Subject: Cleaning drone for roofs and solar panels

Hello,

We wash roofs and solar parks, with our own crews and those of partner firms. We need a hexacopter that sprays water fed by a hose from our pump cart, 60 a year.

The hose is 10 mm outside. Full, 35 m of it weighs 5.3 kg, and the aircraft must lift all of that. We want 15 minutes in the air with half of it lifted. Without hose but with its battery, the aircraft may weigh 15 kg, so that one person can carry it. If a motor stops over a roof, the others must have enough thrust to bring aircraft and hose down.

The cart gives 10 bar at the aircraft; we test at 25 bar. The inlet must have a female G1/4 thread. We want at least 5 litres a minute through the flat-fan tips to ISO 10625 that we stock. Our largest tips push back with 13 N. One pass should wet a strip 1.8 m wide, and the propellers' wash must not tear the spray apart. The pilot turns the water on and off in flight, and it must stop if power fails.

The access tracks allow 2.1 m over the propellers. In the van there is room for 0.7 m of width; whatever carries the nozzles may come off for that. Crews set up several times a day, outdoors and with wet hands. They also handle the aircraft with its battery connected, so they need a way to make the motors safe at the aircraft. Water will fall on it from above all day.

Parts and labour should stay under 8,000 euros each. Our maker is a small metalworking shop that also prints plastic. It can't work carbon fibre, and there is no money for moulds.

Regards,
Head of operations

The designer's answer:

**What the hose asks of six rotors**

I size for the limits: 15 kg of aircraft and 5.3 kg of hose, or 20.3 × 9.81 = 199 N. That is 33 N per rotor.

A 23-inch propeller gives 33 N for 1.0 N m at 3,200 rpm. Shaft power is 1.0 × 335 rad/s × 6 = 2,010 W. With half the hose the load falls to 17.7 kg and shaft power to about 1,630 W. With nearly a fifth lost in motors and controllers I allow 2,000 W.

An 18-inch propeller would need about 23/18 of that, 2,560 W. Four fifths of a 710 Wh battery would then last 13 minutes, which is too short. A 26-inch propeller with the same 86 mm between neighbouring tips would bring the span to about 2.15 m, too wide for the tracks. So 23 inches it is, with the motors 675 mm from the middle.

Each outrunner is rated for 1.5 N m and peaks at 2.4 N m, where the propeller gives 75 N. It drives the propeller directly.

**Spraying ahead of the wash**

Nozzles under the body would be the lightest layout, but they would spray into the wash. The front propeller discs reach about 865 mm ahead of the middle, so the boom sits at 1,040 mm, which keeps its nozzles some 160 mm clear of them.

Four nozzles at 500 mm pitch wet an even 2.0 m; three would give 1.5 m. The boom is a 12 mm tube with clamp-on nozzle bodies, carried by a lance of 16 mm tube with a 2 mm wall. The largest tips push with 13 N at 961 mm from the front hanger. That makes 12.5 N m, or 45 MPa on a section modulus of 275 mm³. The tee that joins lance and boom opens with two screws, so the boom comes off for the van.

The bought ball valve shuts by itself without power. The hose must not bend it, so the inlet strainer behind it sits in a clamp, and two keel plates carry that clamp from both lance hangers.

**Arms that fold down**

Loose arms would suit the van too, but each would need its power and signal plugs opened at every job, with wet hands. Instead each arm folds down beside the legs with its leads connected. Spare lead lies in a loose coil in the tube.

Full thrust loads the hinge with 75 N × 0.542 m = 41 N m. The hinge pin lies 12 mm below the tube's axis, and a pad at the top of the arm's end bears on the fork's wall at least 24 mm above the pin. Lift therefore closes the joint, with at most 41 / 0.024 = 1,700 N on the pad. The 30 × 1 mm tube sees 75 × 472 / 639 = 55 MPa where it leaves its root.

A knurled lock screw, 18 mm from the pin, holds the arm the other way. For a hard landing I allow 30 N m downward, which is 1,670 N on its cone, about 4.8 mm outside the guide in the arm's root. That bends its ground 6 mm shank with 1,670 × 4.8 / 20.8 = 385 MPa, so it is hardened. Its cone draws the pad against the wall without play. Disc springs and a phenolic shim add friction, so a loosened arm should sink and not fall.

The two side arms fold by 90 degrees. The corner arms rest on the battery tray's edge after 78 or 82 degrees. That is why the tray has round ends: along a front arm its edge lies 236 mm from the middle, where a square corner would put it at 290 mm.

**Hub, battery and legs**

Two 2 mm plates, 46 mm apart, hold six hinge blocks with eight M4 screws each. On top, the battery would cover the satellite receiver and the opening through which the electronics are reached. It therefore lies on a tray between the legs, held by rails, a front lip, a rear stop and two straps. The legs splay by 20 degrees onto two skids.

**What the shop makes, and how**

Carbon plates and tubes would be lighter, but the shop can't make them. Plates and tray are laser-cut aluminium; arms, legs, lance and boom are sawn from drawn tube and drilled in jigs. Drawn tube varies in size, so closed seats for it have 0.3 mm of play and are cross-bolted or bonded.

Hinge blocks, motor mounts and propeller hubs are milled; motor bases and bells are turned. Hinge pins and lock screws are hardened stainless steel, ground on their working diameters.

Moulds can't be paid for, so covers, the lower leg joints, canopy and hatch are printed from nylon powder. This also lets one piece hold tubes that meet at odd angles.

Motors (as stator and magnet ring), blades, speed controllers, avionics, battery, valve, strainer and nozzle bodies are bought.

**Power, leads and water**

Each speed controller is limited to 30 A, 180 A for all six. The main plug carries 200 A and the battery 240 A. From the power board each arm has its own plug for power and another for signal, both reached from above.

A foam gasket under the canopy and a seal under the hatch close the bay from above, while its floor can drain. The compass sits low on a front leg, away from the main leads.

An orange button behind the battery shorts all six throttle signals, to make the motors safe on the ground. A single break or short in its lead can't stop a motor in flight.

**Building and servicing it**

The hub comes first, with its boards, then legs, spray line and tray. Each arm is finished on the bench, pinned in and plugged in from above. Battery, canopy and propellers follow. With canopy and hatch off, the power board lifts out through the 172 mm opening once the deck above it, its plugs and its screws are removed.

**Check against the brief**

- Full hose: met by calculation. Full thrust is 6 × 75 = 450 N against 199 N. The hose runs straight through its grip and hangs 450 mm behind the middle, which adds 23 N m of pitch and brings the rear rotors to about 43 N each. The largest tips lift the nose as well and make that about 47 N, or 1.4 N m of the rated 1.5 N m.
- One motor out: to be tested. With the opposite motor idle and the water off, four rotors average 50 N, and the worst needs about 70 N of its 75 N because of the hose. At 4,660 rpm that takes 4,660 / 120 + 27 A × 0.15 ohm = 43 V, which a nearly empty battery may not hold. It is also above the motor's continuous rating, so the pilot must land at once, and the heading may drift. The test must also find the charge at which 43 V fails, and the flight controller must warn the pilot in time to be down before that, which may shorten flights.
- 15 minutes: to be tested. 710 Wh × 0.8 / 2,000 W gives 17 minutes. 15 minutes take 2,000 W × 0.25 h = 500 Wh, and the low-charge warning may have to come sooner.
- 15 kg: to be weighed. I plan on 13 kg, but aluminium in the frame could use up all of the margin. The masses of all pieces and leads must be summed before release, and hinge blocks, arm roots and motor mounts lightened if the sum passes 15 kg.
- 2.1 m over the propellers: met, 1.91 m.
- 0.7 m in the van: met, 0.63 m over the skids, with the boom off, the blades swung in and the arms folded.
- Set-up with wet hands: to be tested for the arms and the hose grip, not met for the boom. Arms and grip need no tool, but the boom's two screws take a hex key, and their locking patches wear. A toggle latch with a safety catch must replace them. Its place on the tee and its grip have yet to be worked out: 25 bar parts the joint with up to 2.5 × 99 = 250 N, and the boom must not turn either. Its grip must then be tested at 25 bar.
- 1.8 m strip: met, 2.0 m. How well the spray escapes the wash is to be tested.
- 5 L/min: to be tested. Four size 02 tips pass 5.8 L/min at 10 bar and 5 L/min at 7.4 bar, so valve and strainers may take 2.6 bar.
- 13 N from the largest tips: met by calculation. The lance sees 45 MPa. The boom is weakest at the 7 mm ports under its inner nozzles: 3.25 N × 500 mm / 44 mm³ = 37 MPa, and about three times that at the hole's edge. 6061-T6 yields at 240 MPa.
- 25 bar: to be tested on every spray line. Hoop stress in the boom is 2.5 × 5 / 1 = 12.5 MPa.
- G1/4 inlet, 10 mm hose and ISO 10625 tips: met.
- Water on and off, and off without power: met by the valve.
- Safe motors on the ground: met by the button while its lead is whole. A break would disable it, so crews must test it before each job. As the lead could also break later, the button's state alone proves nothing. The power board therefore reads all six signals, and the status lamp shows "safe" only while they all stay low although the flight controller sends its pulses. In flight the pilot cuts the drives by radio.
- Water from above: to be tested.
- 8,000 euros and 60 a year: not costed. Sawn tube, laser-cut sheet, printed nylon and bought motor parts serve both, but part prices and the shop's hours have to be added up before release.

Two weak spots stay open. A knock of a few tens of newtons at its tip bends the slender boom for good; it is changed at the tee, but the buyer has yet to say whether crews can carry a spare. The folded blades need slip-on holders in the van, which are not part of the aircraft and have yet to be designed.

Held by its push-in fitting alone, the hose could fall on someone. A wire-mesh grip therefore holds it just behind the fitting, on a 2 mm wire whose lug sits under the head of the lance clamp's screw. Crews push the hose through the mesh and into the fitting. If the fitting lets go, the grip must bear the hose's 52 N and the water's push of 1 × 79 = 79 N, together 131 N. Its hold on a wet hose is to be tested with twice that.

The model that follows doesn't yet have the boom latch or the low-charge warning, which can be set only after the test with one motor out. Both hold up its release, and so do the sums of mass and cost. The test of the hose grip does too, because people work under and beside the aircraft.

design.py (build123d, millimetres) builds the pieces and their assembly, and ends with product, the parts list, where each made piece names the folder of its shop programs. Its other words: bodies: what moves as one, the first standing still; joins: how the copies of a body hold; joints: a tree, each at 0 in the pose drawn; stops: copies that meet at the end of a range; cables: drawn only; order: each copy with the way it comes from, and how far; show: about six seconds of the product at work; carries: the load of its use; yearly: how many are made in a year; spec: the ratings, loads, sizes and flows of such a product; drives: what moves each axis; tools: tool points with their payload; balances: it walks, flies, swims or balances. Part 1 of 4:

FILE: design.py
"""Hose-fed spray-cleaning hexacopter. y points forward, along the lance."""
import math
from functools import cache

from build123d import *


ARMS = 6
BASE_Z = 626  # underside of the bottom plate
PLATE_T = 2
HUB_H = 46  # between the plates
FLOOR_Z = BASE_Z + PLATE_T
CEILING_Z = FLOOR_Z + HUB_H
ROOF_Z = CEILING_Z + PLATE_T
PLATE_R, PLATE_FLAT = 125, 48  # the short sides, which face the arms
BAY_D = 172  # opening in the top plate, through which the power board lifts out
SPACER_R, SPACER_D = 112, 8
PANEL_R, PANEL_T = 116, 2
ANTENNA_X, ANTENNA_Y, ANTENNA_L = 131, -40, 110
SMA_D = 6.35  # the 1/4-36 thread of an SMA bulkhead
RADIO_Y, RADIO_SCREW_X = -93, 24
STATUS_Z, STATUS_SCREW_X = 658, 15

# ---- Arm hinge, measured along the arm (x) and above its axis (z)
DIHEDRAL = 8
ROOT_R, ROOT_Z = 138, 655  # the arm's axis, over the pivot
ARM_REACH = 542  # from there to the motor's axis
PIN_D, PIN_Z, JOURNAL_D = 6, -12, 10
BLOCK_R, BLOCK_W, BLOCK_BORE, BLOCK_WINDOW_X, BLOCK_WINDOW_D = 103, 36, 25, -24, 12
BLOCK_SCREWS = [(r, y) for r in (108, 119) for y in (-13.5, 13.5)]
WALL_X = -9  # the fork's wall, on which the tongue bears under lift and when folded
TONGUE_D, TONGUE_W, TONGUE_PLAY, HEEL_R = 42, 25, 0.2, 10
PAD_Z, HEEL_RELIEF = 12, 0.5  # under lift only the top of the tongue's end meets the wall, 24 and more above the pivot
# Two disc springs on the pivot press the tongue on its friction shim with 1,300 N: 3.3 N m, so that a loosened arm sinks and does not fall.
SHIM_T, DISC_SPRING, PIVOT_WASHER = 0.5, (12.5, 6.2, 1.5), (12, 4.3, 1.6)
# The lock screw stays in the tongue and runs in the quadrant's slot. For flight its cone enters a seat that lies a little high, and so draws
# the tongue against the wall without play. Anywhere else its flat face clamps the quadrant, and holds the folded arm with 6 N m more.
LOCK_X, QUADRANT_R, CHEEK_X, SLOT_W, SEAT_LEAD = 18, 26, 12, 6.4, 0.2
LOCK_D, LOCK_L, LOCK_FACE_D, LOCK_CONE_D, LOCK_SUNK, LOCK_TURNS = 6, 26, 10, 13, 1.33, 2.5
# Its ground shank stands in a reamed guide and bears the arm in a landing; the thread beyond it only draws the cone in
LOCK_SHANK, LOCK_LEAD_IN, LOCK_GUIDE, LOCK_THREAD_D, LOCK_PITCH = 16, 0.5, 13, 5, 0.8
KNOB_D, KNOB_Z0, KNOB_Z1 = 18, 4, 10
LEAD_WAY_D, LEAD_WAY_Z, LINER_L, LINER_WALL = 22, 4, 10, 1.5
LEAD_PLACES, GRIP_X = [(3.6, 3), (-3.6, 3), (0, 8)], (-36, -30)  # plus, minus and signal, as (y, z), in the grommet that grips them
COIL_X, COIL_R, COIL_PITCH, COIL_TURNS = 110, 8, 60, 3  # the leads lie in a loose coil in the tube: 55 mm to spare, of which a fold takes 23
SLEEVE_D, SLEEVE_X0, SLEEVE_X1 = 38, 27, 70
SLEEVE_RINGS, SLEEVE_RING_D, SLEEVE_RING_W = (40, 57), 36.5, 1.5  # two grooves round the sleeve
FOLD = [90, 78, 78, 90, 82, 82]  # the corner arms come to rest on the tray's edge trim

# ---- Arm and pod
TUBE_D, TUBE_WALL, TUBE_X0, TUBE_L = 30, 1, 30, 480
BOLT_INSET = 20  # cross bolts, from the tube's ends
INSERT_L, INSERT_BORE, INSERT_PLAY = 40, 25.6, 0.4  # the play takes up the scatter of a drawn bore
NECK_W, NECK_X0, NECK_X1, KEEL_Z, KEEL_W, SLIT_W = 36, -74, -29, -23, 12, 2.5
COLLAR_X = -40  # up to here the neck's top is round
TUBE_END_X = TUBE_X0 + TUBE_L - ARM_REACH
PINCH_X, PINCH_Z, PINCH_SEAT = (-66, -38), -18.5, 6  # the clamp's screws
DECK_D, DECK_Z0, DECK_Z1, DECK_BLEND = 66, 15, 19, 10
COVER_WALL, COVER_Z, COVER_SCREW, NOSE_X = 1.6, -18, (10, 24), 45
LAMP_W, LAMP_H, LAMP_Z, LAMP_X, BOARD_T = 25, 10, -9.5, 40, 1.6
ESC_X, ESC_SIZE, ESC_CORNER, ESC_SCREW, ESC_EAR = -2.5, (39, 32, 32), 6, (-8, 20), 2.5
FINS, FIN_T, FIN_H, FIN_PITCH = 8, 1.2, 6, 3.8  # the controller's fins stand out under the pod, in the propeller's wash
LAMP_PLUG_Z = -11

# ---- Motor, above the pod's deck: a 6215 outrunner on 6900 bearings
MOTOR_PCD, DRAIN_R, DRAIN_D = 35, 27, 9
FLANGE_T, FOOT_HUB_D, STATOR_Z, POST_D, POST_H = 2.5, 44, 7, 28, 24
BEARING_BORE, BEARING_D, BEARING_W = 10, 22, 6
BEARING_Z = (3, POST_H - BEARING_W)
WAVE_SPRING = (21.7, 19, 1)  # 2 high when free: under the upper bearing's sliding outer ring it preloads both bearings with 40 N
STATOR_D, STATOR_H, SLOTS, POLES = 62, 15, 24, 28
CAN_D, CAN_BORE, CAN_Z0, CAN_Z1 = 69, 67, 4, 28
BELL_TOP, BELL_RIM, BELL_HUB_D, RACE_D = 32, 30, 28, 13.5
VENT_R, VENT_D = 23, 14
PILOT_D, PILOT_H = 14, 2.5

# ---- Propeller, 23 x 8.8 inch, folding: 33 N for 1.0 N m at 3,200 rpm, which hovers with the full hose; 75 N for 2.4 N m at 4,800
GRIP_R, GRIP_T, GRIP_END_R, GRIP_WAIST_R, CAP_T = 24, 6.5, 9, 16, 2.5
BOSS_W, BOSS_L, PROP_SCREW_R = 14, 30, 10
BLADE_T, BLADE_ROOT_R, BUSH_D, BLADE_PLAY = 4.5, 11, 8, 0.2  # the blade's pivot
BUSH_SEAT_D, BUSH_SEAT_DEPTH = 6, 1.5  # the bush stands in hub and cap, and bears the blade's pull of 1,200 N in double shear
RING_CORD, RING_ROOM, RING_SEAT_D = 1.5, 1.2, 12  # an O-ring, squeezed by a fifth, gives the pivot its friction
GRIP_GAP = BLADE_T + BLADE_PLAY
BLADE_Z = BELL_TOP + GRIP_T + BLADE_T / 2
# from the pivot, leading edge, trailing edge, thickness, thickness of the edges, camber, pitch angle
BLADE_ROWS = [(26, 11, -11, 4.5, 4.5, 0, 0), (42, 13, -16, 4.4, 2.8, 0.6, 11), (62, 17, -26, 4.2, 1.4, 1.7, 20), (90, 20, -32, 3.9, 1, 2.6, 18), (130, 19, -31, 3.4, 1, 2.6, 14),
              (175, 16, -26, 2.8, 1, 2.2, 10), (218, 12, -20, 2.3, 1, 1.6, 8), (248, 8, -14, 1.9, 1, 1.1, 7), (266, 1, -10, 1.5, 1, 0.5, 7)]
# share of the chord, of the camber, of the thickness
AEROFOIL = [(0, 0, 0), (0.1, 0.42, 0.65), (0.35, 0.98, 1), (0.6, 0.91, 0.75), (0.85, 0.46, 0.32), (1, 0, 0)]
BLADE_SWING = 116  # until the blade's neck meets the hub's boss
BLADE_HEADING = [122, 136, 166, 66, 119, 142]

# ---- Canopy: height, half width, half length, corner radius, lean of the skin from upright
CANOPY_ROWS = [(670, 143, 124, 16, 0), (680, 142, 123, 16, 40), (686, 119, 108, 18, 50), (707, 104, 88, 20, 50), (720, 68, 52, 22, 75), (725, 32, 22, 14, 85)]
HATCH_ROWS = [(670, 160, 129, 16, 0), (690, 156, 126, 16, 30), (712, 125, 91, 20, 60), (726, 80, 53, 22, 75), (731, 36, 22, 14, 85)]
CANOPY_WALL = 1.8
EAR_ROWS = [(92, 28, 19, 699), (160, 22, 15, 687)]  # along the arm, half width at the rim and on top, height
SPINE_ROWS = [(47, 32, 10, 709, 725), (69, 30, 9, 705, 721), (105, 24, 7, 692, 708)]  # a ridge from the hatch to each side ear: x, half width and height below and above
LAMP_NOTCH = (13, 675)  # in the tail's rim, over the status lamp: half width, height
HATCH_PLAN = [(27, -135), (46, 10), (44, 60), (28, 110), (26, 135)]
GASKET_D, GASKET_W, GASKET_T, GASKET_SQUEEZE = 182, 6, 3, 1
OPENING = (28, 52, 10)  # in the canopy, under the hatch: half width, half length, corner radius
WELL_FLOOR = 2.5

# ---- Avionics. The bay is sealed from above, and drained and vented at its floor
PDB_R, PDB_LIFT, POST_XY, DECK_POST_L, DECK_T = 72, 8, (54, 31), 25, 1.5
PDB_Z, PDB_TIPS = FLOOR_Z + PDB_LIFT, [(0, 74), (0, -74)]  # its tips are bolted down too, so that it bears the push of a plug
AVIONICS_Z = PDB_Z + BOARD_T + DECK_POST_L
DAMPER_XY, DAMPER_H, FC_SIZE = (16, 27), 8, (44, 70, 15)
BRIDGE_W, BRIDGE_H, BRIDGE_SPAN, BRIDGE_L, BRIDGE_SCREW_X, BEND_R = 24, 32, 60, 92, 40, 1.5
GNSS_D, GNSS_H, GNSS_SCREW_X = 50, 14, 14
MAIN_PADS = [(10, -42), (-10, -42)]  # plus, minus
MAIN_LEAD_D, MAIN_HOLE, GROMMET_HOLE = 6, 5, 10
MAIN_SLOT = (36, 18)  # the main plug passes through it, so the board comes out with its leads
XT60_R, XT60_PITCH, XT60_SIZE, SIGNAL_AT = 60, 7.2, (8.2, 15.6, 24), (62, 15)  # each arm's upright sockets, open to the top plate's opening
DECK_NOTCH = (48, 23)
GH_PITCH, GH_H, GH_PLUG_H = 1.25, 4.2, 7  # JST GH, latching
# place and number of pins: leads with different jobs have different plugs
BOARD_SOCKETS = {"Pulse": ((0, 45.5), 9), "Supply A": ((-6.5, 54), 6), "Supply B": ((6.5, 54), 6), "Valve": ((6, 66), 4), "Cut": ((-7, 66), 3)}
FC_PORTS = {"Pulse": (2, 1), "Supply A": (-8, 1), "Supply B": (12, 1), "Compass": (-16, 1), "GNSS": (-12, -1), "Radio": (0, -1), "Lamp": (8.5, -1)}  # x, and front or back
BELLY_HOLE, COMPASS_HOLE = (0, 96), (-22, 92)
COMPASS_Z, COMPASS_SIZE, COMPASS_TIE = -440, (16, 9, 26), 17.5  # low on the left front strut, away from the power leads
LAMP_PAD_X = 7

# ---- Legs
SPLAY = 20
STRUT_X, STRUT_Y, STRUT_D, STRUT_L = 76, 68, 20, 619
FOOT_D, FOOT_L, FOOT_END, FOOT_STRETCH = 32, 66, 6, 1
LEG_L = (BASE_Z - FOOT_D / 2) / math.cos(math.radians(SPLAY))
SOCKET_W, SOCKET_D, SOCKET_FLOOR, SOCKET_NECK, SOCKET_END = 26, 24, -17, -20, -52
SOCKET_SCREW_X, SOCKET_BOLT_Z = (-17, 11), -36
COLLAR_D, PRINT_PLAY = 28, 0.3
SKID_L, TEE_BOLT = 540, 33
BRACE_X, BRACE_Z, BRACE_POST_D = 87, 478, 18
PLUG_Z, PLUG_Y, PLUG_SIZE = 442, -23, (26, 14, 24)

# ---- Tray and battery
CROSS_Z, CROSS_D, CROSS_L, CROSS_BOLT_X = 320, 16, 342, 160
HEAVY_WALL, SADDLE_DROP = 2, 14  # the wall of the cross tubes and the lance
TRAY_Z, TRAY_T, TRAY_W, TRAY_Y0, TRAY_Y1 = 331, 1.5, 290, -235, 265
TRAY_TOP = TRAY_Z + TRAY_T
TRAY_BOLT_X, PAD_T = 100, 3
BATTERY = (180, 224, 88)
BATTERY_Z = TRAY_TOP + PAD_T
RAIL_X, RAIL_W, RAIL_T, RAIL_L = 91, 15, 1.5, 164
LIP_Y, LIP_L, LIP_SCREW_X = 112.5, 120, 40  # an angle in front of the battery
STRAP_Y, STRAP_W, STRAP_T = 97, 20, 1.5
STOP_W, STOP_Y0, STOP_Y1, STOP_H, STOP_SCREW = 84, -168, -112.5, 36, (32, -144)
STOP_RINGS = [(0, 12, 6), (22, 18, 12)]  # raised on its sloping top: x, outside and inside diameter
BUTTON_Z, BUTTON_TRAVEL = 14, 2

# ---- Spray line. G1/4 pipe threads to ISO 228
LANCE_Z, LANCE_D, LANCE_L, LANCE_REAM = 290, 16, 1156, 12.5
CLAMP_Y, CLAMP_W, CLAMP_T, CLAMP_DROP, CLAMP_PINCH_Z = -215, 36, 16, 19, -14.5
HANGER_W, HANGER_T, HANGER_NECK, HANGER_DROP, HANGER_GAP, HANGER_SCREW_X = CLAMP_W, 22, 20, 13, 1, 12  # split clamps on the cross tubes
# Two keel plates carry the clamp, and with it the hose, from both hangers, so that valve and nipples are not bent
KEEL_T, KEEL_TOP, KEEL_HANGER_SCREW, KEEL_CLAMP_Z = 1.5, 21, (-6.5, 6.5), (17, 35)
G14_D, G14_PITCH, G14_L, WATERWAY = 13.157, 1.337, 11, 8
NIPPLE_D, NIPPLE_AF, NIPPLE_COLLAR, NIPPLE_SPIGOT, NIPPLE_BORE, SEAL_T = 22, 19, 6, 20, 6.5, 2
NIPPLE_RING, NIPPLE_GROOVE_W, NIPPLE_GROOVE_Z = 10, 2, 21  # an O-ring keeps the water from the bond
VALVE_Y, VALVE_L, VALVE_BALL, GEAR_BOX = -166, 50, 14, (30, 52, 24)  # between the keel plates
LANCE_Y, INLET_Y = (VALVE_Y + s * (VALVE_L / 2 + SEAL_T + NIPPLE_COLLAR) for s in (1, -1))
SWIVEL_D, SWIVEL_L, PUSH_IN_L = 22, 121, 22  # the clamp grips the strainer's body
SWIVEL_Y = INLET_Y - SEAL_T
HOSE_Y, HOSE_D = SWIVEL_Y - SWIVEL_L - PUSH_IN_L, 10
MESH_Y, MESH_D, MESH_L, MESH_EYE_Z, MESH_LUG_T = HOSE_Y - 12, 13, 90, -12, 1.2  # a wire-mesh grip holds the hose if the fitting's collet lets go
BOOM_Y, BOOM_D, BOOM_L, NOZZLE_PITCH, NOZZLES = 1040, 12, 1580, 500, 4  # so slender a boom takes a set from 30 N at its tip, and is changed by two screws
# Tee and nozzle bodies are saddles: a spigot in the boom's port places and clocks each, and a rubber seal lies round it
PORT_D, SPIGOT_D, SPIGOT_BORE, SPIGOT_END, SADDLE_GAP, SADDLE_SCREW = 7, 6.9, 5.5, -3.5, 1, 10.5
PORT_SEAL_D, PORT_SEAL_ROOM, PORT_SEAL_Z, PORT_SQUEEZE = 10, 11.2, -8, 0.5
TEE_D, TEE_SOCKET, TEE_NOSE, TEE_SPIGOT_Z, TEE_THREAD = 30, 25, 9, -13, 8.5
TEE_FLOOR = LANCE_Y + LANCE_L - BOOM_Y
NOZZLE_D, NOZZLE_SHOULDER, NOZZLE_END, NOZZLE_NECK, NOZZLE_STRAP_Z = 20, -13, -26, 18, 5
NOZZLE_CAP_D, NOZZLE_CAP_Z0, NOZZLE_CAP_Z1, TIP_FLANGE_D, TIP_SEAT = 32, -33, -15, 15, -30  # the seat takes an ISO 10625 tip with a 15 mm flange
LUG_D, LUG_W, LUG_Z, TIP_AF, FAN_SKEW = 22, 5, (-20, -17), 10, 8  # a quarter-turn cap keys the tip's flats, and sets its fan askew to the boom
TUBE_PLAY = 0.3  # in closed seats for drawn tube, which strays by 0.2

# ---- Leads and their ties
ARM_LEADS = (3.4, 3.4, 2.4)
THIN_LEAD_D, TIE_W, MAIN_TIE_Z, STRUT_TIE_Z, CROSS_TIE_X = 2.6, 3.6, 112, (-235, -95), 66

X, Y, Z = Vector(1, 0, 0), Vector(0, 1, 0), Vector(0, 0, 1)
SIDES = (1, -1)
ON_FLOOR = (Align.CENTER, Align.CENTER, Align.MIN)


def sin(degrees):
    return math.sin(math.radians(degrees))


def cos(degrees):
    return math.cos(math.radians(degrees))


def turned(x, y, degrees):
    return x * cos(degrees) - y * sin(degrees), x * sin(degrees) + y * cos(degrees)


def ring_of(r, count, first=0):
    return [turned(r, 0, first + 360 * i / count) for i in range(count)]


def corners(x, y):
    return [(x, y), (-x, y), (-x, -y), (x, -y)]


def facing(point, way):
    """The place at a point whose z looks along way."""
    return Plane(Vector(point), z_dir=Vector(way)).location


def outline(points, plane=Plane.XY, radius=0):
    """A sketch through the points; a point's third number, or radius, rounds its corner."""
    flat = [p[:2] for p in points]
    area = sum(a[0] * b[1] - b[0] * a[1] for a, b in zip(flat, flat[1:] + flat[:1]))
    with BuildSketch(plane) as sketch:
        Polygon(*(flat if area > 0 else flat[::-1]), align=None)
        for p in points:
            if r := p[2] if len(p) > 2 else radius:
                fillet(sketch.vertices().sort_by_distance((p[0], p[1], 0))[0], r)
    return sketch.sketch


def section(points):
    """Half of a round piece about z, as (diameter, z)."""
    return outline([(p[0] / 2, *p[1:]) for p in points], Plane.XZ)


def boss(at, along, d, length, mode=Mode.ADD):
    with Locations(facing(at, along)):
        Cylinder(d / 2, length, align=ON_FLOOR, mode=mode)


def bore(at, along, d, length):
    boss(at, along, d, length, Mode.SUBTRACT)


def slab(x, y, z, mode=Mode.ADD):
    """A box between the ends x, y and z."""
    with Locations((sum(x) / 2, sum(y) / 2, sum(z) / 2)):
        Box(abs(x[1] - x[0]), abs(y[1] - y[0]), abs(z[1] - z[0]), mode=mode)


def hole(at, along, d, depth, **more):
    return dict(at=list(at), along=list(along), d=d, depth=depth, **more)


def cross_hole(middle, along, d, across, **more):
    """A hole right through something that is so far across."""
    return hole(Vector(middle) - along * across / 2, along, d, across + d / 2 + 1, **more)


def drill(holes):
    for h in holes:
        bore(h["at"], h["along"], h.get("ream", h["d"]), h["depth"])
        if "tap" in h:
            bore(h["at"], h["along"], h["tap"], h["tap_depth"])


def on_arm(r, z):
    """A point of the hub, measured along the arm and above it."""
    return turned(r - ROOT_R, z - ROOT_Z, -DIHEDRAL)


def on_strut(x, z):
    """A point that lies x outward of a strut's top and z above it, measured across the strut and up it."""
    return turned(x, z, -SPLAY)


def down_strut(z):
    return (z - BASE_Z) / cos(SPLAY)


def xz(pair, y=0):
    return Vector(pair[0], y, pair[1])


# ================================================================ hub
SPACERS = ring_of(SPACER_R, ARMS, 30)
HINGE_SCREWS = [turned(r, y, 60 * k) for k in range(ARMS) for r, y in BLOCK_SCREWS]
SOCKET_SCREWS = [(s * (STRUT_X + x), s * y) for s in SIDES for y in (-STRUT_Y, STRUT_Y) for x in SOCKET_SCREW_X]
PLATE_OUTLINE = [turned(PLATE_R, s * PLATE_FLAT / 2, 60 * k) for k in range(ARMS) for s in (-1, 1)]


def make_bottom_plate():
    with BuildPart() as part:
        with BuildSketch():
            add(outline(PLATE_OUTLINE, radius=6))
            for s in SIDES:
                with Locations((s * (ANTENNA_X - 12), ANTENNA_Y)):
                    SlotCenterToCenter(24, 16)
            with Locations((0, MAIN_PADS[0][1])):
                SlotOverall(*MAIN_SLOT, mode=Mode.SUBTRACT)
            for d, places in ((4.5, HINGE_SCREWS + SOCKET_SCREWS + [(s * BRACE_X, 0) for s in SIDES]),
                              (3.4, SPACERS + corners(*POST_XY) + PDB_TIPS + [(s * RADIO_SCREW_X, RADIO_Y) for s in SIDES]),
                              (GROMMET_HOLE, [BELLY_HOLE, COMPASS_HOLE]), (14, [(0, RADIO_Y)]),
                              (6.5, [(s * ANTENNA_X, ANTENNA_Y) for s in SIDES])):  # SMA bulkheads
                with Locations(*places):
                    Circle(d / 2, mode=Mode.SUBTRACT)
        extrude(amount=PLATE_T)
    return part.part


def make_top_plate():
    with BuildPart() as part:
        with BuildSketch():
            add(outline(PLATE_OUTLINE, radius=6))
            for d, places in ((BAY_D, [(0, 0)]), (4.5, HINGE_SCREWS), (3.4, SPACERS)):
                with Locations(*places):
                    Circle(d / 2, mode=Mode.SUBTRACT)
        extrude(amount=PLATE_T)
    return part.part


def level_at_wall(z):
    return WALL_X, (z - ROOT_Z - WALL_X * sin(DIHEDRAL)) / cos(DIHEDRAL)


HUB_UP = xz(turned(0, 1, -DIHEDRAL))
BLOCK_BACK = [level_at_wall(CEILING_Z), on_arm(BLOCK_R, CEILING_Z), on_arm(BLOCK_R, FLOOR_Z)]
BLOCK_OUTLINE = [*BLOCK_BACK, (*level_at_wall(FLOOR_Z), 7.5), (WALL_X + 3, PIN_Z - QUADRANT_R, 5), (QUADRANT_R, PIN_Z - QUADRANT_R, QUADRANT_R), (QUADRANT_R, PIN_Z + 5, 6)]
CHEEK_OUTLINE = [*BLOCK_BACK, level_at_wall(FLOOR_Z), (CHEEK_X, PIN_Z - 10, 8), (CHEEK_X, PIN_Z + 8, 8)]
FORK = (-TONGUE_W / 2 - TONGUE_PLAY, TONGUE_W / 2 + SHIM_T)  # the plain cheek's inner face, and the quadrant's
LOCK_SEAT = (LOCK_X, BLOCK_W / 2, PIN_Z + SEAT_LEAD)
BLOCK_HOLES = [hole(xz(on_arm(r, z), y), HUB_UP * way, 3.3, 11, tap=4, tap_depth=8) for z, way in ((CEILING_Z, -1), (FLOOR_Z, 1)) for r, y in BLOCK_SCREWS]
BLOCK_HOLES.insert(0, cross_hole(xz(on_arm(114, FLOOR_Z + HUB_H / 2)), -HUB_UP, 16, HUB_H))


def lock_slot():
    with BuildSketch(Plane.XZ) as slot:
        with BuildLine(mode=Mode.PRIVATE):
            arc = CenterArc((0, PIN_Z), LOCK_X, -max(FOLD) - 2, max(FOLD) + 4)
        SlotArc(arc, SLOT_W)
    return slot.sketch


def make_hinge_block():
    with BuildPart() as part:
        extrude(outline(BLOCK_OUTLINE, Plane.XZ.offset(-FORK[0])), BLOCK_W / 2 - FORK[0], dir=Y)
        extrude(outline(CHEEK_OUTLINE, Plane.XZ.offset(-FORK[0])), BLOCK_W / 2 + FORK[0], dir=-Y)
        slab((WALL_X, QUADRANT_R + 1), FORK, (-HUB_H, HUB_H), Mode.SUBTRACT)
        bore((WALL_X, 0, 0), -X, BLOCK_BORE, BLOCK_W)
        bore((BLOCK_WINDOW_X, -BLOCK_W / 2, 0), Y, BLOCK_WINDOW_D, BLOCK_W)
        bore((0, 0, PIN_Z), Y, PIN_D, BLOCK_W)
        bore((0, 0, PIN_Z), -Y, JOURNAL_D, BLOCK_W)
        extrude(lock_slot(), BLOCK_W, dir=Y, mode=Mode.SUBTRACT)
        with Locations(facing(LOCK_SEAT, -Y)):
            Cone(LOCK_CONE_D / 2, 2, LOCK_CONE_D / 2 - 2, align=ON_FLOOR, mode=Mode.SUBTRACT)
        drill(BLOCK_HOLES)
    return part.part


# The pin's thick end runs in the plain cheek and bears on the tongue; its nut draws the tongue against the quadrant.
PIVOT_HEAD_H, PIVOT_FLAT_H, PIVOT_AF, PIVOT_THREAD, PIVOT_RELIEF, WASHER_T, PIVOT_PLAY = 8.5, 3, 8, 8, 1.1, 0.8, 0.04
PIVOT_SHANK, PIVOT_NECK = (TONGUE_W + BLOCK_W) / 2 + 1, PIN_D - 0.5


def make_pivot_pin():
    d, head, end = PIN_D - PIVOT_PLAY, JOURNAL_D - PIVOT_PLAY, -PIVOT_SHANK - PIVOT_THREAD
    with BuildPart() as part:
        revolve(section([(0, end), (3, end), (4, end + 0.5), (4, -PIVOT_SHANK - PIVOT_RELIEF), (3, -PIVOT_SHANK - PIVOT_RELIEF), (3, -PIVOT_SHANK),
                         (d - 0.6, -PIVOT_SHANK), (d, 0.3 - PIVOT_SHANK), (d, -PIVOT_RELIEF), (PIVOT_NECK, -PIVOT_RELIEF), (PIVOT_NECK, 0),
                         (head - 0.6, 0), (head, 0.3), (head, PIVOT_HEAD_H), (0, PIVOT_HEAD_H)]), Axis.Z)
        for s in SIDES:
            slab((s * PIVOT_AF / 2, s * JOURNAL_D), (-JOURNAL_D, JOURNAL_D), (PIVOT_HEAD_H - PIVOT_FLAT_H, PIVOT_HEAD_H), Mode.SUBTRACT)
    return part.part


LOCK_RELIEF, LOCK_NECK, LOCK_FILLET = (3.8, 1.5), (PIVOT_NECK, 1, 2), 0.5  # the neck clears the grinding wheel: its diameter, its length, and where it runs out
LOCK_TIP = [(LOCK_THREAD_D - 1.2, -LOCK_L), (LOCK_THREAD_D, 0.6 - LOCK_L)]
LOCK_CONE = [(LOCK_FACE_D, 0), (LOCK_CONE_D, (LOCK_CONE_D - LOCK_FACE_D) / 2)]
LOCK_KNOB = [(KNOB_D - 1, KNOB_Z0), (KNOB_D, KNOB_Z0 + 0.5), (KNOB_D, KNOB_Z1 - 0.5), (KNOB_D - 1, KNOB_Z1)]


def make_lock_screw():
    """A knurled shoulder screw. Its origin is the flat face under its cone."""
    (relief, long), (neck, wide, run_out), d = LOCK_RELIEF, LOCK_NECK, LOCK_D - PIVOT_PLAY
    with BuildPart() as part:
        revolve(section([(0, -LOCK_L), *LOCK_TIP, (LOCK_THREAD_D, -LOCK_SHANK - long), (relief, -LOCK_SHANK - long), (relief, -LOCK_SHANK),
                         (d - 2 * LOCK_LEAD_IN, -LOCK_SHANK), (d, LOCK_LEAD_IN - LOCK_SHANK), (d, -run_out), (neck, -wide), (neck, 0, LOCK_FILLET),
                         *LOCK_CONE, (LOCK_CONE_D, KNOB_Z0, LOCK_FILLET), *LOCK_KNOB, (0, KNOB_Z1)]), Axis.Z)
    return part.part


def make_friction_shim():
    """Its origin is the pivot."""
    with BuildPart() as part:
        with BuildSketch():
            add(outline([(-5.5, -4.8), (LOCK_X + 6, -4.8), (LOCK_X + 6, 8), (-5.5, 8)], radius=4))
            with Locations((0, 0), (LOCK_X, 0)):
                Circle(PIN_D / 2 + 0.15, mode=Mode.SUBTRACT)
        extrude(amount=SHIM_T)
    return part.part


def make_lead_liner():
    """Gives the mouth of the tongue a round plastic lip, over which the leads bend."""
    outer, inner = LEAD_WAY_D - PRINT_PLAY, LEAD_WAY_D - PRINT_PLAY - 2 * LINER_WALL
    with BuildPart() as part:
        revolve(section([(inner, 0, 1), (outer, 0), (outer, LINER_L), (inner, LINER_L, 0.6)]), Axis.Z)
    return part.part


def pillar(length, thread):
    """A round spacer, tapped M3 at both ends."""
    with BuildPart() as part:
        Cylinder(SPACER_D / 2, length, align=ON_FLOOR)
        chamfer(part.edges().filter_by(GeomType.CIRCLE), 0.3)
        drill([hole((0, 0, z), Z * way, 2.5, thread + 2, tap=3, tap_depth=thread) for z, way in ((0, 1), (length, -1))])
    return part.part


SPACER_THREAD = 9


def make_hub_spacer():
    return pillar(HUB_H, SPACER_THREAD)


def make_deck_post():
    return pillar(DECK_POST_L, SPACER_THREAD - 1)


def make_side_panel():
    """Closes the hub between two hinge blocks. Its origin is its spacer, and x looks outward."""
    reach = lambda r: (r * sin(30) - BLOCK_W / 2 - PRINT_PLAY) / cos(30)
    inner, outer, high = PANEL_R, PANEL_R + PANEL_T, HUB_H - PRINT_PLAY
    with BuildPart() as part:
        extrude(outline([(r - SPACER_R, s * reach(r)) for r, s in ((inner, 1), (outer, 1), (outer, -1), (inner, -1))]), high)
        Cylinder(outer - SPACER_R - 0.3, high, align=ON_FLOOR)
        Hole((SPACER_D + PRINT_PLAY) / 2)
        for s in SIDES:  # drains, which also pass the antenna leads
            slab((0, 10), (s * 26, s * 36), (0, 12), Mode.SUBTRACT)
    return part.part


def make_tail_panel():
    face, z = PANEL_R + PANEL_T - SPACER_R, STATUS_Z - FLOOR_Z
    with BuildPart() as part:
        add(make_side_panel())
        for s in SIDES:
            boss((face, s * STATUS_SCREW_X, z), -X, 6, 7)
            bore((face, s * STATUS_SCREW_X, z), -X, 1.8, 7)
        bore((face, 8.5, z), -X, 4, PANEL_T + 1)
    return part.part


def dome(grow=0, below=0, rows=CANOPY_ROWS):
    """A six-sided dome, grown outward by so much."""
    levels = []
    for i, (z, rx, ry, corner, lean) in enumerate(rows):
        rx, ry, z = rx + grow * cos(lean) / cos(30), ry + grow * cos(lean), z + grow * sin(lean) - ROOF_Z - (0 if i else below)
        levels.append(outline([(rx, 0), (rx / 2, ry), (-rx / 2, ry), (-rx, 0), (-rx / 2, -ry), (rx / 2, -ry)], Plane.XY.offset(z), corner))
    with BuildPart() as part:
        loft(levels, ruled=True)
    return part.part


def ear(wall=0):
    """The hood over an arm's hinge, or the room in it."""
    rim, levels = CANOPY_ROWS[0][0] - ROOF_Z - abs(wall), []
    for (x, low, high, z), inset in zip(EAR_ROWS, (wall, -wall)):
        low, high, z = low - wall, high - wall * 0.8, z - wall - ROOF_Z
        levels.append(outline([(-low, rim), (low, rim), (high, z, 6 - wall), (-high, z, 6 - wall)], Plane.YZ.offset(x + inset)))
    with BuildPart() as part:
        loft(levels, ruled=True)
    return part.part


CANOPY_SCREWS = [p for p in SPACERS if abs(p[0]) > 1]
HATCH_SCREWS = [p for p in SPACERS if abs(p[0]) < 1]


def round_opening(start, end=None):
    """An upright prism that stands so far outside the canopy's opening, or the band between two such."""
    x, y, r = OPENING
    with BuildPart() as part:
        for out, mode in ((start, Mode.ADD),) if end is None else ((end, Mode.ADD), (start, Mode.SUBTRACT)):
            extrude(outline(corners(x + out, y + out), Plane.XY.offset(20), r + out), 50, mode=mode)
    return part.part


def lamp_notch():
    slab((-LAMP_NOTCH[0], LAMP_NOTCH[0]), (-PANEL_R, -2 * PANEL_R), (-HUB_H, LAMP_NOTCH[1] - ROOF_Z), Mode.SUBTRACT)


def make_canopy():
    with BuildPart() as spine:
        loft([outline([(-low, z0 - ROOF_Z), (low, z0 - ROOF_Z), (high, z1 - ROOF_Z), (-high, z1 - ROOF_Z)], Plane.YZ.offset(x)) for x, low, high, z0, z1 in SPINE_ROWS], ruled=True)
    seal = GASKET_T - GASKET_SQUEEZE
    with BuildPart() as ribs:
        boss((0, 0, seal), Z, GASKET_D + 2, 60)
        boss((0, 0, seal), Z, GASKET_D + GASKET_W + 1, 2)
        bore((0, 0, 0), Z, GASKET_D - GASKET_W - 1, 70)
        bore((0, 0, seal + 2), Z, GASKET_D - 2, 70)
        for p in CANOPY_SCREWS:
            boss((*p, 0), Z, 10, 30)
        add(dome(-CANOPY_WALL / 2), mode=Mode.INTERSECT)
    hood, room = ear(), ear(CANOPY_WALL)
    with BuildPart() as part:
        add(dome())
        with PolarLocations(0, ARMS):
            add(hood)
        with PolarLocations(0, 2):
            add(spine.part)
        add(dome(-CANOPY_WALL, below=1), mode=Mode.SUBTRACT)
        with PolarLocations(0, ARMS):
            add(room, mode=Mode.SUBTRACT)
        add(ribs.part)
        for k in range(ARMS):  # arches over the arm roots
            start = Vector(*turned(ROOT_R + 15, 0, 60 * k), ROOT_Z + 2 - ROOF_Z)
            bore(start, (*turned(cos(DIHEDRAL), 0, 60 * k), sin(DIHEDRAL)), TONGUE_D + 2, 20)
        for p in CANOPY_SCREWS:
            bore((*p, -1), Z, 3.4, 10)
            bore((*p, WELL_FLOOR), Z, 6.5, 30)
        for p in HATCH_SCREWS:
            bore((*p, 0), Z, 10.6, 30)
        add(round_opening(0), mode=Mode.SUBTRACT)
        lamp_notch()
    return part.part


def make_hatch():
    plan = lambda inset: outline([(s * (x - inset), y) for s in SIDES for x, y in HATCH_PLAN[::s]], Plane.XY.offset(-20))
    hood = ear(-0.2)
    with BuildPart() as room:
        extrude(plan(2), 100)
        add(dome(-CANOPY_WALL, 1, HATCH_ROWS), mode=Mode.INTERSECT)
    with BuildPart() as part:
        extrude(plan(0), 100)
        add(dome(rows=HATCH_ROWS), mode=Mode.INTERSECT)
        add(room.part, mode=Mode.SUBTRACT)
        add(dome(0.2, below=2), mode=Mode.SUBTRACT)
        with PolarLocations(0, ARMS):
            add(hood, mode=Mode.SUBTRACT)
        with BuildPart():
            add(round_opening(-0.5, GASKET_W + 2))  # the land that presses the seal
            add(dome(GASKET_T - GASKET_SQUEEZE), mode=Mode.SUBTRACT)
            for p in HATCH_SCREWS:
                boss((*p, 0), Z, 10, 30)
            add(dome(-1, rows=HATCH_ROWS), mode=Mode.INTERSECT)
        for p in HATCH_SCREWS:
            bore((*p, -1), Z, 3.4, 10)
            bore((*p, WELL_FLOOR), Z, 6.5, 30)
        lamp_notch()
    return part.part


def make_hatch_seal():
    with BuildPart() as part:
        add(round_opening(0.5, GASKET_W + 0.5))
        add(dome(GASKET_T), mode=Mode.INTERSECT)
        add(dome(), mode=Mode.SUBTRACT)
    return part.part


def make_canopy_gasket():
    with BuildPart() as part:
        with BuildSketch():
            Circle((GASKET_D + GASKET_W) / 2)
            Circle((GASKET_D - GASKET_W) / 2, mode=Mode.SUBTRACT)
        extrude(amount=GASKET_T)
    return part.part


# ================================================================ avionics
def make_power_board():
    with BuildPart() as part:
        with BuildSketch():
            RegularPolygon(PDB_R, ARMS, major_radius=False, rotation=30)
            for d, places in ((3.2, corners(*POST_XY) + PDB_TIPS), (MAIN_HOLE, MAIN_PADS),
                              (4.5, [turned(XT60_R, s * XT60_PITCH / 2, 60 * k) for k in range(ARMS) for s in SIDES])):
                with Locations(*places):
                    Circle(d / 2, mode=Mode.SUBTRACT)
        extrude(amount=BOARD_T)
    return part.part


def make_avionics_deck():
    x, y = POST_XY[0] + 6, POST_XY[1] + 6
    with BuildPart() as part:
        with BuildSketch():
            RectangleRounded(2 * x, 2 * y, 6)
            RectangleRounded(44, 36, 8, mode=Mode.SUBTRACT)
            with Locations(*[(s * (DECK_NOTCH[0] + 15), 0) for s in SIDES]):  # over the sockets of the side arms
                RectangleRounded(30, 2 * DECK_NOTCH[1], 5, mode=Mode.SUBTRACT)
            with Locations(*corners(*POST_XY), *corners(*DAMPER_XY), *[(s * BRIDGE_SCREW_X, 0) for s in SIDES]):
                Circle(1.7, mode=Mode.SUBTRACT)
        extrude(amount=DECK_T)
    return part.part


def make_gnss_bridge():
    t, x, end, small, large = DECK_T, BRIDGE_SPAN / 2, BRIDGE_L / 2, BEND_R, BEND_R + DECK_T
    half = [(x - t, BRIDGE_H - t, small), (x - t, 0, large), (end, 0), (end, t), (x, t, small), (x, BRIDGE_H, large)]
    with BuildPart() as part:
        extrude(outline(half + [(-p[0], *p[1:]) for p in half[::-1]], Plane.XZ), BRIDGE_W / 2, both=True)
        for s in SIDES:
            bore((s * BRIDGE_SCREW_X, 0, 0), Z, 3.4, t)
            bore((s * GNSS_SCREW_X, 0, BRIDGE_H), -Z, 3.4, t)
    return part.part


# ================================================================ arm
SEAT_D = TUBE_D + TUBE_PLAY
ROOT_OUTSIDE = [(SLEEVE_D - 4, SLEEVE_X1), (SLEEVE_D, SLEEVE_X1 - 10), (SLEEVE_D, SLEEVE_X0), (TONGUE_D, SLEEVE_X0), (TONGUE_D, WALL_X)]
ROOT_INSIDE = [(SEAT_D + 1, SLEEVE_X1), (SEAT_D, SLEEVE_X1 - 0.5), (SEAT_D, TUBE_X0)]
ROOT_HOLES = [cross_hole((0, 0, PIN_Z), Y, PIN_D - 0.2, TONGUE_W, ream=PIN_D), hole((LOCK_X, TONGUE_W / 2, PIN_Z), -Y, LOCK_D - 0.2, LOCK_GUIDE, ream=LOCK_D),
              hole((LOCK_X, TONGUE_W / 2, PIN_Z), -Y, LOCK_THREAD_D - LOCK_PITCH, TONGUE_W + 4, tap=LOCK_THREAD_D, tap_depth=TONGUE_W + 2),
              cross_hole((TUBE_X0 + BOLT_INSET, 0, 0), Y, 4.2, SLEEVE_D)]
HEEL_X = WALL_X + HEEL_RELIEF


def make_arm_root():
    half = [(0, TUBE_X0), *ROOT_INSIDE[::-1], *ROOT_OUTSIDE, (0, WALL_X)]
    low = -TONGUE_D / 2
    with BuildPart() as part:
        revolve(outline([(x, d / 2) for d, x in half]), Axis.X)
        for x in SLEEVE_RINGS:
            revolve(outline([(x + w * SLEEVE_RING_W, d / 2) for w, d in ((0, SLEEVE_RING_D), (1, SLEEVE_RING_D), (1, TONGUE_D), (0, TONGUE_D))]), Axis.X, mode=Mode.SUBTRACT)
        for s in SIDES:
            slab((WALL_X, SLEEVE_X0), (s * TONGUE_W / 2, s * TONGUE_D), (-TONGUE_D, TONGUE_D), Mode.SUBTRACT)
        slab((WALL_X, HEEL_X), (-TONGUE_D, TONGUE_D), (low, PAD_Z), Mode.SUBTRACT)
        with BuildSketch(Plane.XZ):  # the heel, which rolls past the fork's wall
            with Locations((HEEL_X, low)):
                Rectangle(2 * HEEL_R, 2 * HEEL_R)
            with Locations((HEEL_X + HEEL_R, low + HEEL_R)):
                Circle(HEEL_R, mode=Mode.SUBTRACT)
        extrude(amount=TONGUE_D, both=True, mode=Mode.SUBTRACT)
        bore((WALL_X, 0, LEAD_WAY_Z), X, LEAD_WAY_D, TUBE_X0 - WALL_X)
        drill(ROOT_HOLES)
    return part.part


def tube(d, length, holes=(), start=0, wall=TUBE_WALL):
    """Tube along z."""
    with BuildPart() as part:
        with BuildSketch(Plane.XY.offset(start)):
            Circle(d / 2)
            Circle(d / 2 - wall, mode=Mode.SUBTRACT)
        extrude(amount=length)
        drill(holes)
    return part.part


ARM_TUBE_HOLES = [cross_hole((0, 0, z), Y, 4.2, TUBE_D) for z in (BOLT_INSET, TUBE_L - BOLT_INSET)]
INSERT_D = TUBE_D - 2 * TUBE_WALL - INSERT_PLAY
INSERT_HOLES = [cross_hole((0, 0, BOLT_INSET), Y, 4.2, INSERT_D)]


def make_arm_tube():
    return tube(TUBE_D, TUBE_L, ARM_TUBE_HOLES)


def make_tube_insert():
    with BuildPart() as part:
        revolve(section([(INSERT_BORE, 0), (INSERT_D, 0), (INSERT_D, INSERT_L - 0.4), (INSERT_D - 0.8, INSERT_L), (INSERT_BORE, INSERT_L)]), Axis.Z)
        drill(INSERT_HOLES)
    return part.part


MOTOR_SCREWS = ring_of(MOTOR_PCD / 2, 4, 45)
ESC_SCREWS = [(ESC_SCREW[0], s * ESC_SCREW[1]) for s in SIDES]
COVER_SCREWS = [(COVER_SCREW[0], s * COVER_SCREW[1]) for s in SIDES]
MOUNT_BOLT_X = TUBE_END_X - BOLT_INSET
MOUNT_SEAT_D, MOUNT_WAY_D, SHAFT_WAY_D, COUNTERSINK_D = TUBE_D + 0.05, 25, 16, 9


def deck_plan(end=COLLAR_X):
    with BuildSketch() as plan:
        Circle(DECK_D / 2)
        with Locations((end / 2, 0)):
            Rectangle(-end, NECK_W)
        fillet([v for v in plan.vertices() if end + 1 < v.X < 0], DECK_BLEND)
    return plan.sketch


def neck_keel():
    """The neck's underside from the right to the left, as (y, z): an arc, a slope to the keel, and back."""
    r, keel = NECK_W / 2, Vector(KEEL_W / 2, KEEL_Z)
    touch = math.degrees(math.atan2(keel.Y, keel.X) + math.acos(r / keel.length))
    right = [(r, 0), turned(r, 0, touch), (keel.X, keel.Y)]
    return right + [(-y, z) for y, z in right[::-1]]


def make_motor_mount():
    with BuildPart() as part:
        with BuildSketch(Plane.YZ.offset(NECK_X0)):
            Circle(NECK_W / 2)
            add(outline(neck_keel()))
        extrude(amount=NECK_X1 - NECK_X0)
        extrude(Plane.XY.offset(DECK_Z0) * deck_plan(), DECK_Z1 - DECK_Z0, dir=Z)
        slab((COLLAR_X, NECK_X1), (-NECK_W / 2, NECK_W / 2), (0, DECK_Z0))
        bore((NECK_X0, 0, 0), X, MOUNT_SEAT_D, TUBE_END_X - NECK_X0)
        bore((NECK_X0, 0, 0), X, MOUNT_WAY_D, NECK_X1 - NECK_X0)
        with Locations(facing((NECK_X0, 0, 0), X)):
            Cone(MOUNT_SEAT_D / 2 + 0.5, MOUNT_SEAT_D / 2, 0.5, align=ON_FLOOR, mode=Mode.SUBTRACT)
        slab((NECK_X0, NECK_X1), (-SLIT_W / 2, SLIT_W / 2), (KEEL_Z, 0), Mode.SUBTRACT)
        drill([cross_hole((MOUNT_BOLT_X, 0, 0), Y, 4.2, NECK_W)])
        for x in PINCH_X:
            bore((x, PINCH_SEAT, PINCH_Z), Y, 6, NECK_W)
            bore((x, 0, PINCH_Z), Y, 3.4, NECK_W)
            bore((x, 0, PINCH_Z), -Y, 3, NECK_W)
        with Locations(Plane.XY.offset(DECK_Z0).reverse()):
            with Locations(*MOTOR_SCREWS):
                CounterSinkHole(2.25, COUNTERSINK_D / 2, counter_sink_angle=90)
        for d, places in ((SHAFT_WAY_D, [(0, 0)]), (DRAIN_D, [(DRAIN_R, 0)]), (3, ESC_SCREWS + COVER_SCREWS)):
            for p in places:
                bore((*p, DECK_Z0), Z, d, DECK_Z1 - DECK_Z0)
    return part.part


def pod_skin(wall=0):
    """The pod's cup with its nose, or the room in it."""
    top, low = DECK_Z0 + wall, COVER_Z + wall
    nose = [(16, 22, COVER_Z + 0.5, 9), (33, 17.5, COVER_Z + 1, 1), (NOSE_X - 6 * bool(wall), 15, LAMP_Z - 7, LAMP_Z + 7)]
    with BuildPart() as part:
        revolve(section([(0, low), (DECK_D - 5 - 2 * wall, low, 7 - wall), (DECK_D - 1 - 2 * wall, top), (0, top)]), Axis.Z)
        loft([outline([(w - wall * 2, z0 + wall * 2), (w - wall * 2, z1 - wall * 2), (wall * 2 - w, z1 - wall * 2), (wall * 2 - w, z0 + wall * 2)],
                      Plane.YZ.offset(x), 4 - wall) for x, w, z0, z1 in nose])
        split(bisect_by=Plane.YZ.offset(NECK_X1 + PRINT_PLAY + wall), keep=Keep.TOP)
    return part.part


def controller_plan(grow=0):
    with BuildSketch() as plan:
        with Locations((ESC_X, 0)):
            RectangleRounded(ESC_SIZE[0] + 2 * grow, ESC_SIZE[1] + 2 * grow, ESC_CORNER + grow)
    return plan.sketch


def make_pod_cover():
    with BuildPart() as part:
        add(pod_skin())
        add(pod_skin(COVER_WALL), mode=Mode.SUBTRACT)
        for p in COVER_SCREWS:
            boss((*p, COVER_Z + 1.2), Z, 9, DECK_Z0 - COVER_Z - 1.2)
            bore((*p, COVER_Z), Z, 6.2, DECK_Z0 - COVER_Z - WELL_FLOOR)
            bore((*p, COVER_Z), Z, 3.4, DECK_Z0 - COVER_Z)
        slab((NECK_X1, NECK_X1 + 4), (-9, 9), (0, DECK_Z0), Mode.SUBTRACT)  # the leads from the tube lie in this notch
        for x, shrink in ((LAMP_X, -PRINT_PLAY / 2), (NOSE_X - 8, 1.5)):  # the lamp board's seat
            slab((x, NOSE_X), (shrink - LAMP_W / 2, LAMP_W / 2 - shrink), (LAMP_Z + shrink - LAMP_H / 2, LAMP_Z + LAMP_H / 2 - shrink), Mode.SUBTRACT)
        extrude(Plane.XY.offset(COVER_Z) * controller_plan(PRINT_PLAY), 8, dir=Z, mode=Mode.SUBTRACT)  # for the controller's fins
        bore((22, 0, COVER_Z), Z, 3, 4)  # drain
    return part.part


def make_lens():
    with BuildPart() as part:
        extrude(outline(corners(15, 7), radius=4), 5)
        fillet(part.edges().group_by(Axis.Z)[-1], 2.5)
        extrude(outline(corners(LAMP_W / 2, LAMP_H / 2)), -1.2)
        extrude(outline(corners(LAMP_W / 2 - 1, LAMP_H / 2 - 1), Plane.XY.offset(-1.2), 2), 4.4, mode=Mode.SUBTRACT)
    return part.part


def make_lamp_board():
    with BuildPart() as part:
        Box(LAMP_W, LAMP_H, BOARD_T, align=ON_FLOOR)
    return part.part


# ================================================================ motor
SHOULDER_D, BEARING_SEAT, SHAFT_SEAT = BEARING_D - 2.5, BEARING_D - 0.01, BEARING_BORE - 0.03  # press fits
SLIDING_SEAT, SPRING_FLOOR = BEARING_D + 0.02, BEARING_Z[1] - WAVE_SPRING[2]  # the lower bearing takes the thrust, and the upper one floats
BASE_OUTSIDE = [(POST_D - 1.1, POST_H), (POST_D - 0.04, POST_H - 0.5), (POST_D - 0.04, STATOR_Z), (FOOT_HUB_D, STATOR_Z), (FOOT_HUB_D, FLANGE_T), (DECK_D, FLANGE_T), (DECK_D, 0)]
BASE_UPPER_SEAT = [(BEARING_D + 0.6, POST_H), (SLIDING_SEAT, POST_H - 0.3), (SLIDING_SEAT, SPRING_FLOOR), (SHOULDER_D, SPRING_FLOOR)]
BASE_LOWER_SEAT = [(BEARING_D + 0.6, 0), (BEARING_SEAT, 0.3), (BEARING_SEAT, BEARING_Z[0] + BEARING_W), (SHOULDER_D, BEARING_Z[0] + BEARING_W)]
BASE_HOLES = [hole((*p, 0), Z, 3.3, STATOR_Z + 3, tap=4, tap_depth=STATOR_Z + 1.5) for p in MOTOR_SCREWS] + [hole((*p, 0), Z, DRAIN_D, FLANGE_T + 3) for p in ring_of(DRAIN_R, 6)]


def make_motor_base():
    with BuildPart() as part:
        revolve(section(BASE_OUTSIDE + BASE_LOWER_SEAT + BASE_UPPER_SEAT[::-1]), Axis.Z)
        drill(BASE_HOLES)
    return part.part


SPIGOT_Z = POST_H + 0.8
BELL_UNDER = [(RACE_D, POST_H), (RACE_D, SPIGOT_Z), (CAN_BORE - 0.7, SPIGOT_Z), (CAN_BORE - 0.03, SPIGOT_Z + 0.3), (CAN_BORE - 0.03, CAN_Z1), (CAN_D, CAN_Z1), (CAN_D, BELL_RIM - 1)]
BELL_OVER = [(BELL_HUB_D, BELL_TOP), (CAN_D - 2, BELL_RIM), (CAN_D, BELL_RIM - 1)]
PROP_SCREWS = [(0, s * PROP_SCREW_R) for s in SIDES]
BELL_HOLES = [hole((*p, BELL_TOP), -Z, 2.5, 10, tap=3, tap_depth=8.5) for p in PROP_SCREWS] + [hole((*p, BELL_TOP), -Z, VENT_D, 12) for p in ring_of(VENT_R, 8, 22.5)]


def make_motor_bell():
    with BuildPart() as part:
        revolve(section([(SHAFT_SEAT, POST_H), *BELL_UNDER, *BELL_OVER[1::-1], (SHAFT_SEAT + 0.8, BELL_TOP), (SHAFT_SEAT, BELL_TOP - 0.4)]), Axis.Z)
        drill(BELL_HOLES)
    return part.part


SHAFT_END = BEARING_Z[0] + 0.3

# the journal is 10 j5, and the end screw clamps both inner rings on it
SHAFT_OUTSIDE = [(BEARING_BORE - 0.8, SHAFT_END), (BEARING_BORE, SHAFT_END + 0.4), (BEARING_BORE, BELL_TOP),
                 (PILOT_D - 0.04, BELL_TOP), (PILOT_D - 0.04, BELL_TOP + PILOT_H - 0.4), (PILOT_D - 0.8, BELL_TOP + PILOT_H)]
SHAFT_HOLE = hole((0, 0, SHAFT_END), Z, 3.3, 14, tap=4, tap_depth=11)


def make_motor_shaft():
    with BuildPart() as part:
        revolve(section([(0, SHAFT_END), *SHAFT_OUTSIDE, (0, BELL_TOP + PILOT_H)]), Axis.Z)
        drill([SHAFT_HOLE])
    return part.part


def sleeve(d, bore_d, length):
    with BuildPart() as part:
        Cylinder(d / 2, length, align=ON_FLOOR)
        Hole(bore_d / 2)
    return part.part


BEARING_SPACER = (RACE_D, BEARING_BORE + 0.2, BEARING_Z[1] - BEARING_Z[0] - BEARING_W)
SHAFT_WASHER = (RACE_D, 4.3, 2)
BUSH_BORE, BUSH_END_D, BUSH_ENDS = 4.2, BUSH_SEAT_D - 0.05, (0.2 - BUSH_SEAT_DEPTH, GRIP_GAP + CAP_T - 0.2)
BLADE_BUSH = [(BUSH_END_D - 0.6, BUSH_ENDS[0]), (BUSH_END_D, BUSH_ENDS[0] + 0.3), (BUSH_END_D, 0), (BUSH_D - 0.1, 0),
              (BUSH_D - 0.1, GRIP_GAP), (BUSH_END_D, GRIP_GAP), (BUSH_END_D, BUSH_ENDS[1] - 0.3), (BUSH_END_D - 0.6, BUSH_ENDS[1])]


def make_bearing_spacer():
    return sleeve(*BEARING_SPACER)


def make_shaft_washer():
    return sleeve(*SHAFT_WASHER)


def make_blade_bush():
    with BuildPart() as part:
        revolve(section([(BUSH_BORE, BUSH_ENDS[0]), *BLADE_BUSH, (BUSH_BORE, BUSH_ENDS[1])]), Axis.Z)
    return part.part


# ================================================================ propeller
PIVOTS = [(s * GRIP_R, 0) for s in SIDES]


def grip_plan():
    lean = math.degrees(math.acos((GRIP_WAIST_R - GRIP_END_R) / GRIP_R))
    (ax, ay), (bx, by) = turned(GRIP_WAIST_R, 0, lean), turned(GRIP_END_R, 0, lean)
    with BuildSketch() as plan:
        with BuildLine():
            for s in SIDES:
                ThreePointArc((s * ax, s * ay), (0, s * GRIP_WAIST_R), (-s * ax, s * ay))
                ThreePointArc((s * (GRIP_R + bx), -by), (s * (GRIP_R + GRIP_END_R), 0), (s * (GRIP_R + bx), by))
                for t in SIDES:
                    Line((s * ax, t * ay), (s * (GRIP_R + bx), t * by))
        make_face()
    return plan.sketch


def make_propeller_hub():
    with BuildPart() as part:
        extrude(grip_plan(), GRIP_T, dir=Z)
        with BuildSketch(Plane.XY.offset(GRIP_T)):
            SlotOverall(BOSS_L, BOSS_W, rotation=90)
        extrude(amount=GRIP_GAP)
        bore((0, 0, 0), Z, PILOT_D, PILOT_H + 0.5)
        for d, places in ((3.2, PROP_SCREWS), (4, PIVOTS)):
            with Locations(*places):
                Hole(d / 2)
        for p in PIVOTS:
            bore((*p, GRIP_T), -Z, BUSH_SEAT_D, BUSH_SEAT_DEPTH)
    return part.part


def make_propeller_cap(seat=BUSH_SEAT_D):
    with BuildPart() as part:
        extrude(grip_plan(), CAP_T, dir=Z)
        for d, places in ((3.4, PROP_SCREWS), (seat, PIVOTS)):
            with Locations(*places):
                Hole(d / 2)
    return part.part


def along_chord(row, side):
    """A blade's section from its leading edge to its trailing edge: the back (1), the mean line (0) or the face (-1)."""
    x, nose, tail, thick, edge, camber, pitch = row
    points = [Vector(x, *turned(nose + (tail - nose) * f, camber * c + side * (edge + (thick - edge) * t) / 2, pitch)) for f, c, t in AEROFOIL]
    return Edge.make_spline(points, parameters=[f for f, _, _ in AEROFOIL])


def aerofoil(row):
    back, face = along_chord(row, 1), along_chord(row, -1)
    return Face(Wire([back, Edge.make_line(back @ 1, face @ 1), face, Edge.make_line(face @ 0, back @ 0)]))


@cache
def make_blade_ccw():
    neck = BLADE_ROWS[0][0]
    with BuildPart() as part:
        with BuildSketch():
            Circle(BLADE_ROOT_R)
            with Locations((neck / 2, 0)):
                Rectangle(neck, 2 * BLADE_ROOT_R)
            Circle(BUSH_D / 2 + 0.05, mode=Mode.SUBTRACT)
        extrude(amount=BLADE_T / 2, both=True)
        loft([aerofoil(row) for row in BLADE_ROWS])
        bore((0, 0, BLADE_T / 2), -Z, RING_SEAT_D, RING_ROOM - BLADE_PLAY)
    return part.part


def make_blade_cw():
    with BuildPart() as part:
        add(make_blade_ccw())
        mirror(about=Plane.XZ, mode=Mode.REPLACE)
    return part.part


# ================================================================ legs
STRUT_SEAT = STRUT_D + PRINT_PLAY
SOCKET_SEAT = STRUT_D + TUBE_PLAY
STRUT_UP = xz(on_strut(0, 1))
SOCKET_HEAD = [on_strut(17, -10), on_strut(17, 0), on_strut(-24, 0), on_strut(-24, -9), (-15, SOCKET_NECK)]
SOCKET_WINDOW = (-7, -8, 10)
SOCKET_HOLES = [hole(xz(on_strut(x, 0)), -STRUT_UP, 3.3, 10, tap=4, tap_depth=7.5) for x in SOCKET_SCREW_X] + [cross_hole((0, 0, SOCKET_BOLT_Z), Y, 4.2, SOCKET_D)]


def make_leg_socket():
    with BuildPart() as part:
        extrude(outline([(SOCKET_HEAD[0][0], SOCKET_NECK), *SOCKET_HEAD], Plane.XZ), SOCKET_W / 2, both=True)
        revolve(section([(0, SOCKET_NECK), (SOCKET_D, SOCKET_NECK), (SOCKET_D, SOCKET_END), (0, SOCKET_END)]), Axis.Z)
        revolve(section([(0, SOCKET_FLOOR), (SOCKET_SEAT, SOCKET_FLOOR), (SOCKET_SEAT, SOCKET_END + 0.5), (SOCKET_SEAT + 1, SOCKET_END), (0, SOCKET_END)]), Axis.Z, mode=Mode.SUBTRACT)
        drill([cross_hole(xz(SOCKET_WINDOW), Y, SOCKET_WINDOW[2], SOCKET_W)] + SOCKET_HOLES)
    return part.part


STRUT_BOLTS = [(SOCKET_BOLT_Z, Y), (down_strut(BRACE_Z), X), (down_strut(CROSS_Z), Y), (TEE_BOLT - LEG_L, Y)]
STRUT_HOLES = [cross_hole((0, 0, z), way, 4.2, STRUT_D) for z, way in STRUT_BOLTS]
SKID_HOLES = [cross_hole((0, 0, s * STRUT_Y), X, 4.2, STRUT_D) for s in SIDES]
CROSS_HOLES = [cross_hole((0, 0, s * z), way, 4.2, CROSS_D) for s in SIDES for z, way in ((TRAY_BOLT_X, X), (CROSS_BOLT_X, Y))] + [cross_hole((0, 0, 0), Y, 4.2, CROSS_D)]


def make_strut():
    return tube(STRUT_D, STRUT_L, STRUT_HOLES, SOCKET_FLOOR - STRUT_L)


def make_skid():
    return tube(STRUT_D, SKID_L, SKID_HOLES, -SKID_L / 2)


def make_cross_tube():
    return tube(CROSS_D, CROSS_L, CROSS_HOLES, -CROSS_L / 2, HEAVY_WALL)


def bolt_pads(middle, way, across=COLLAR_D):
    boss(Vector(middle) - way * across / 2, way, 10, across)


def seat(mouth, along, d, depth, through=False):
    """A printed socket with its lead-in."""
    far = [(d, depth - 0.8), (d + 1.6, depth)] if through else [(d, depth)]
    with Locations(facing(mouth, along)):
        add(Solid.revolve(section([(0, 0), (d + 1.6, 0), (d, 0.8), *far, (0, depth)]).face(), 360, Axis.Z), mode=Mode.SUBTRACT)
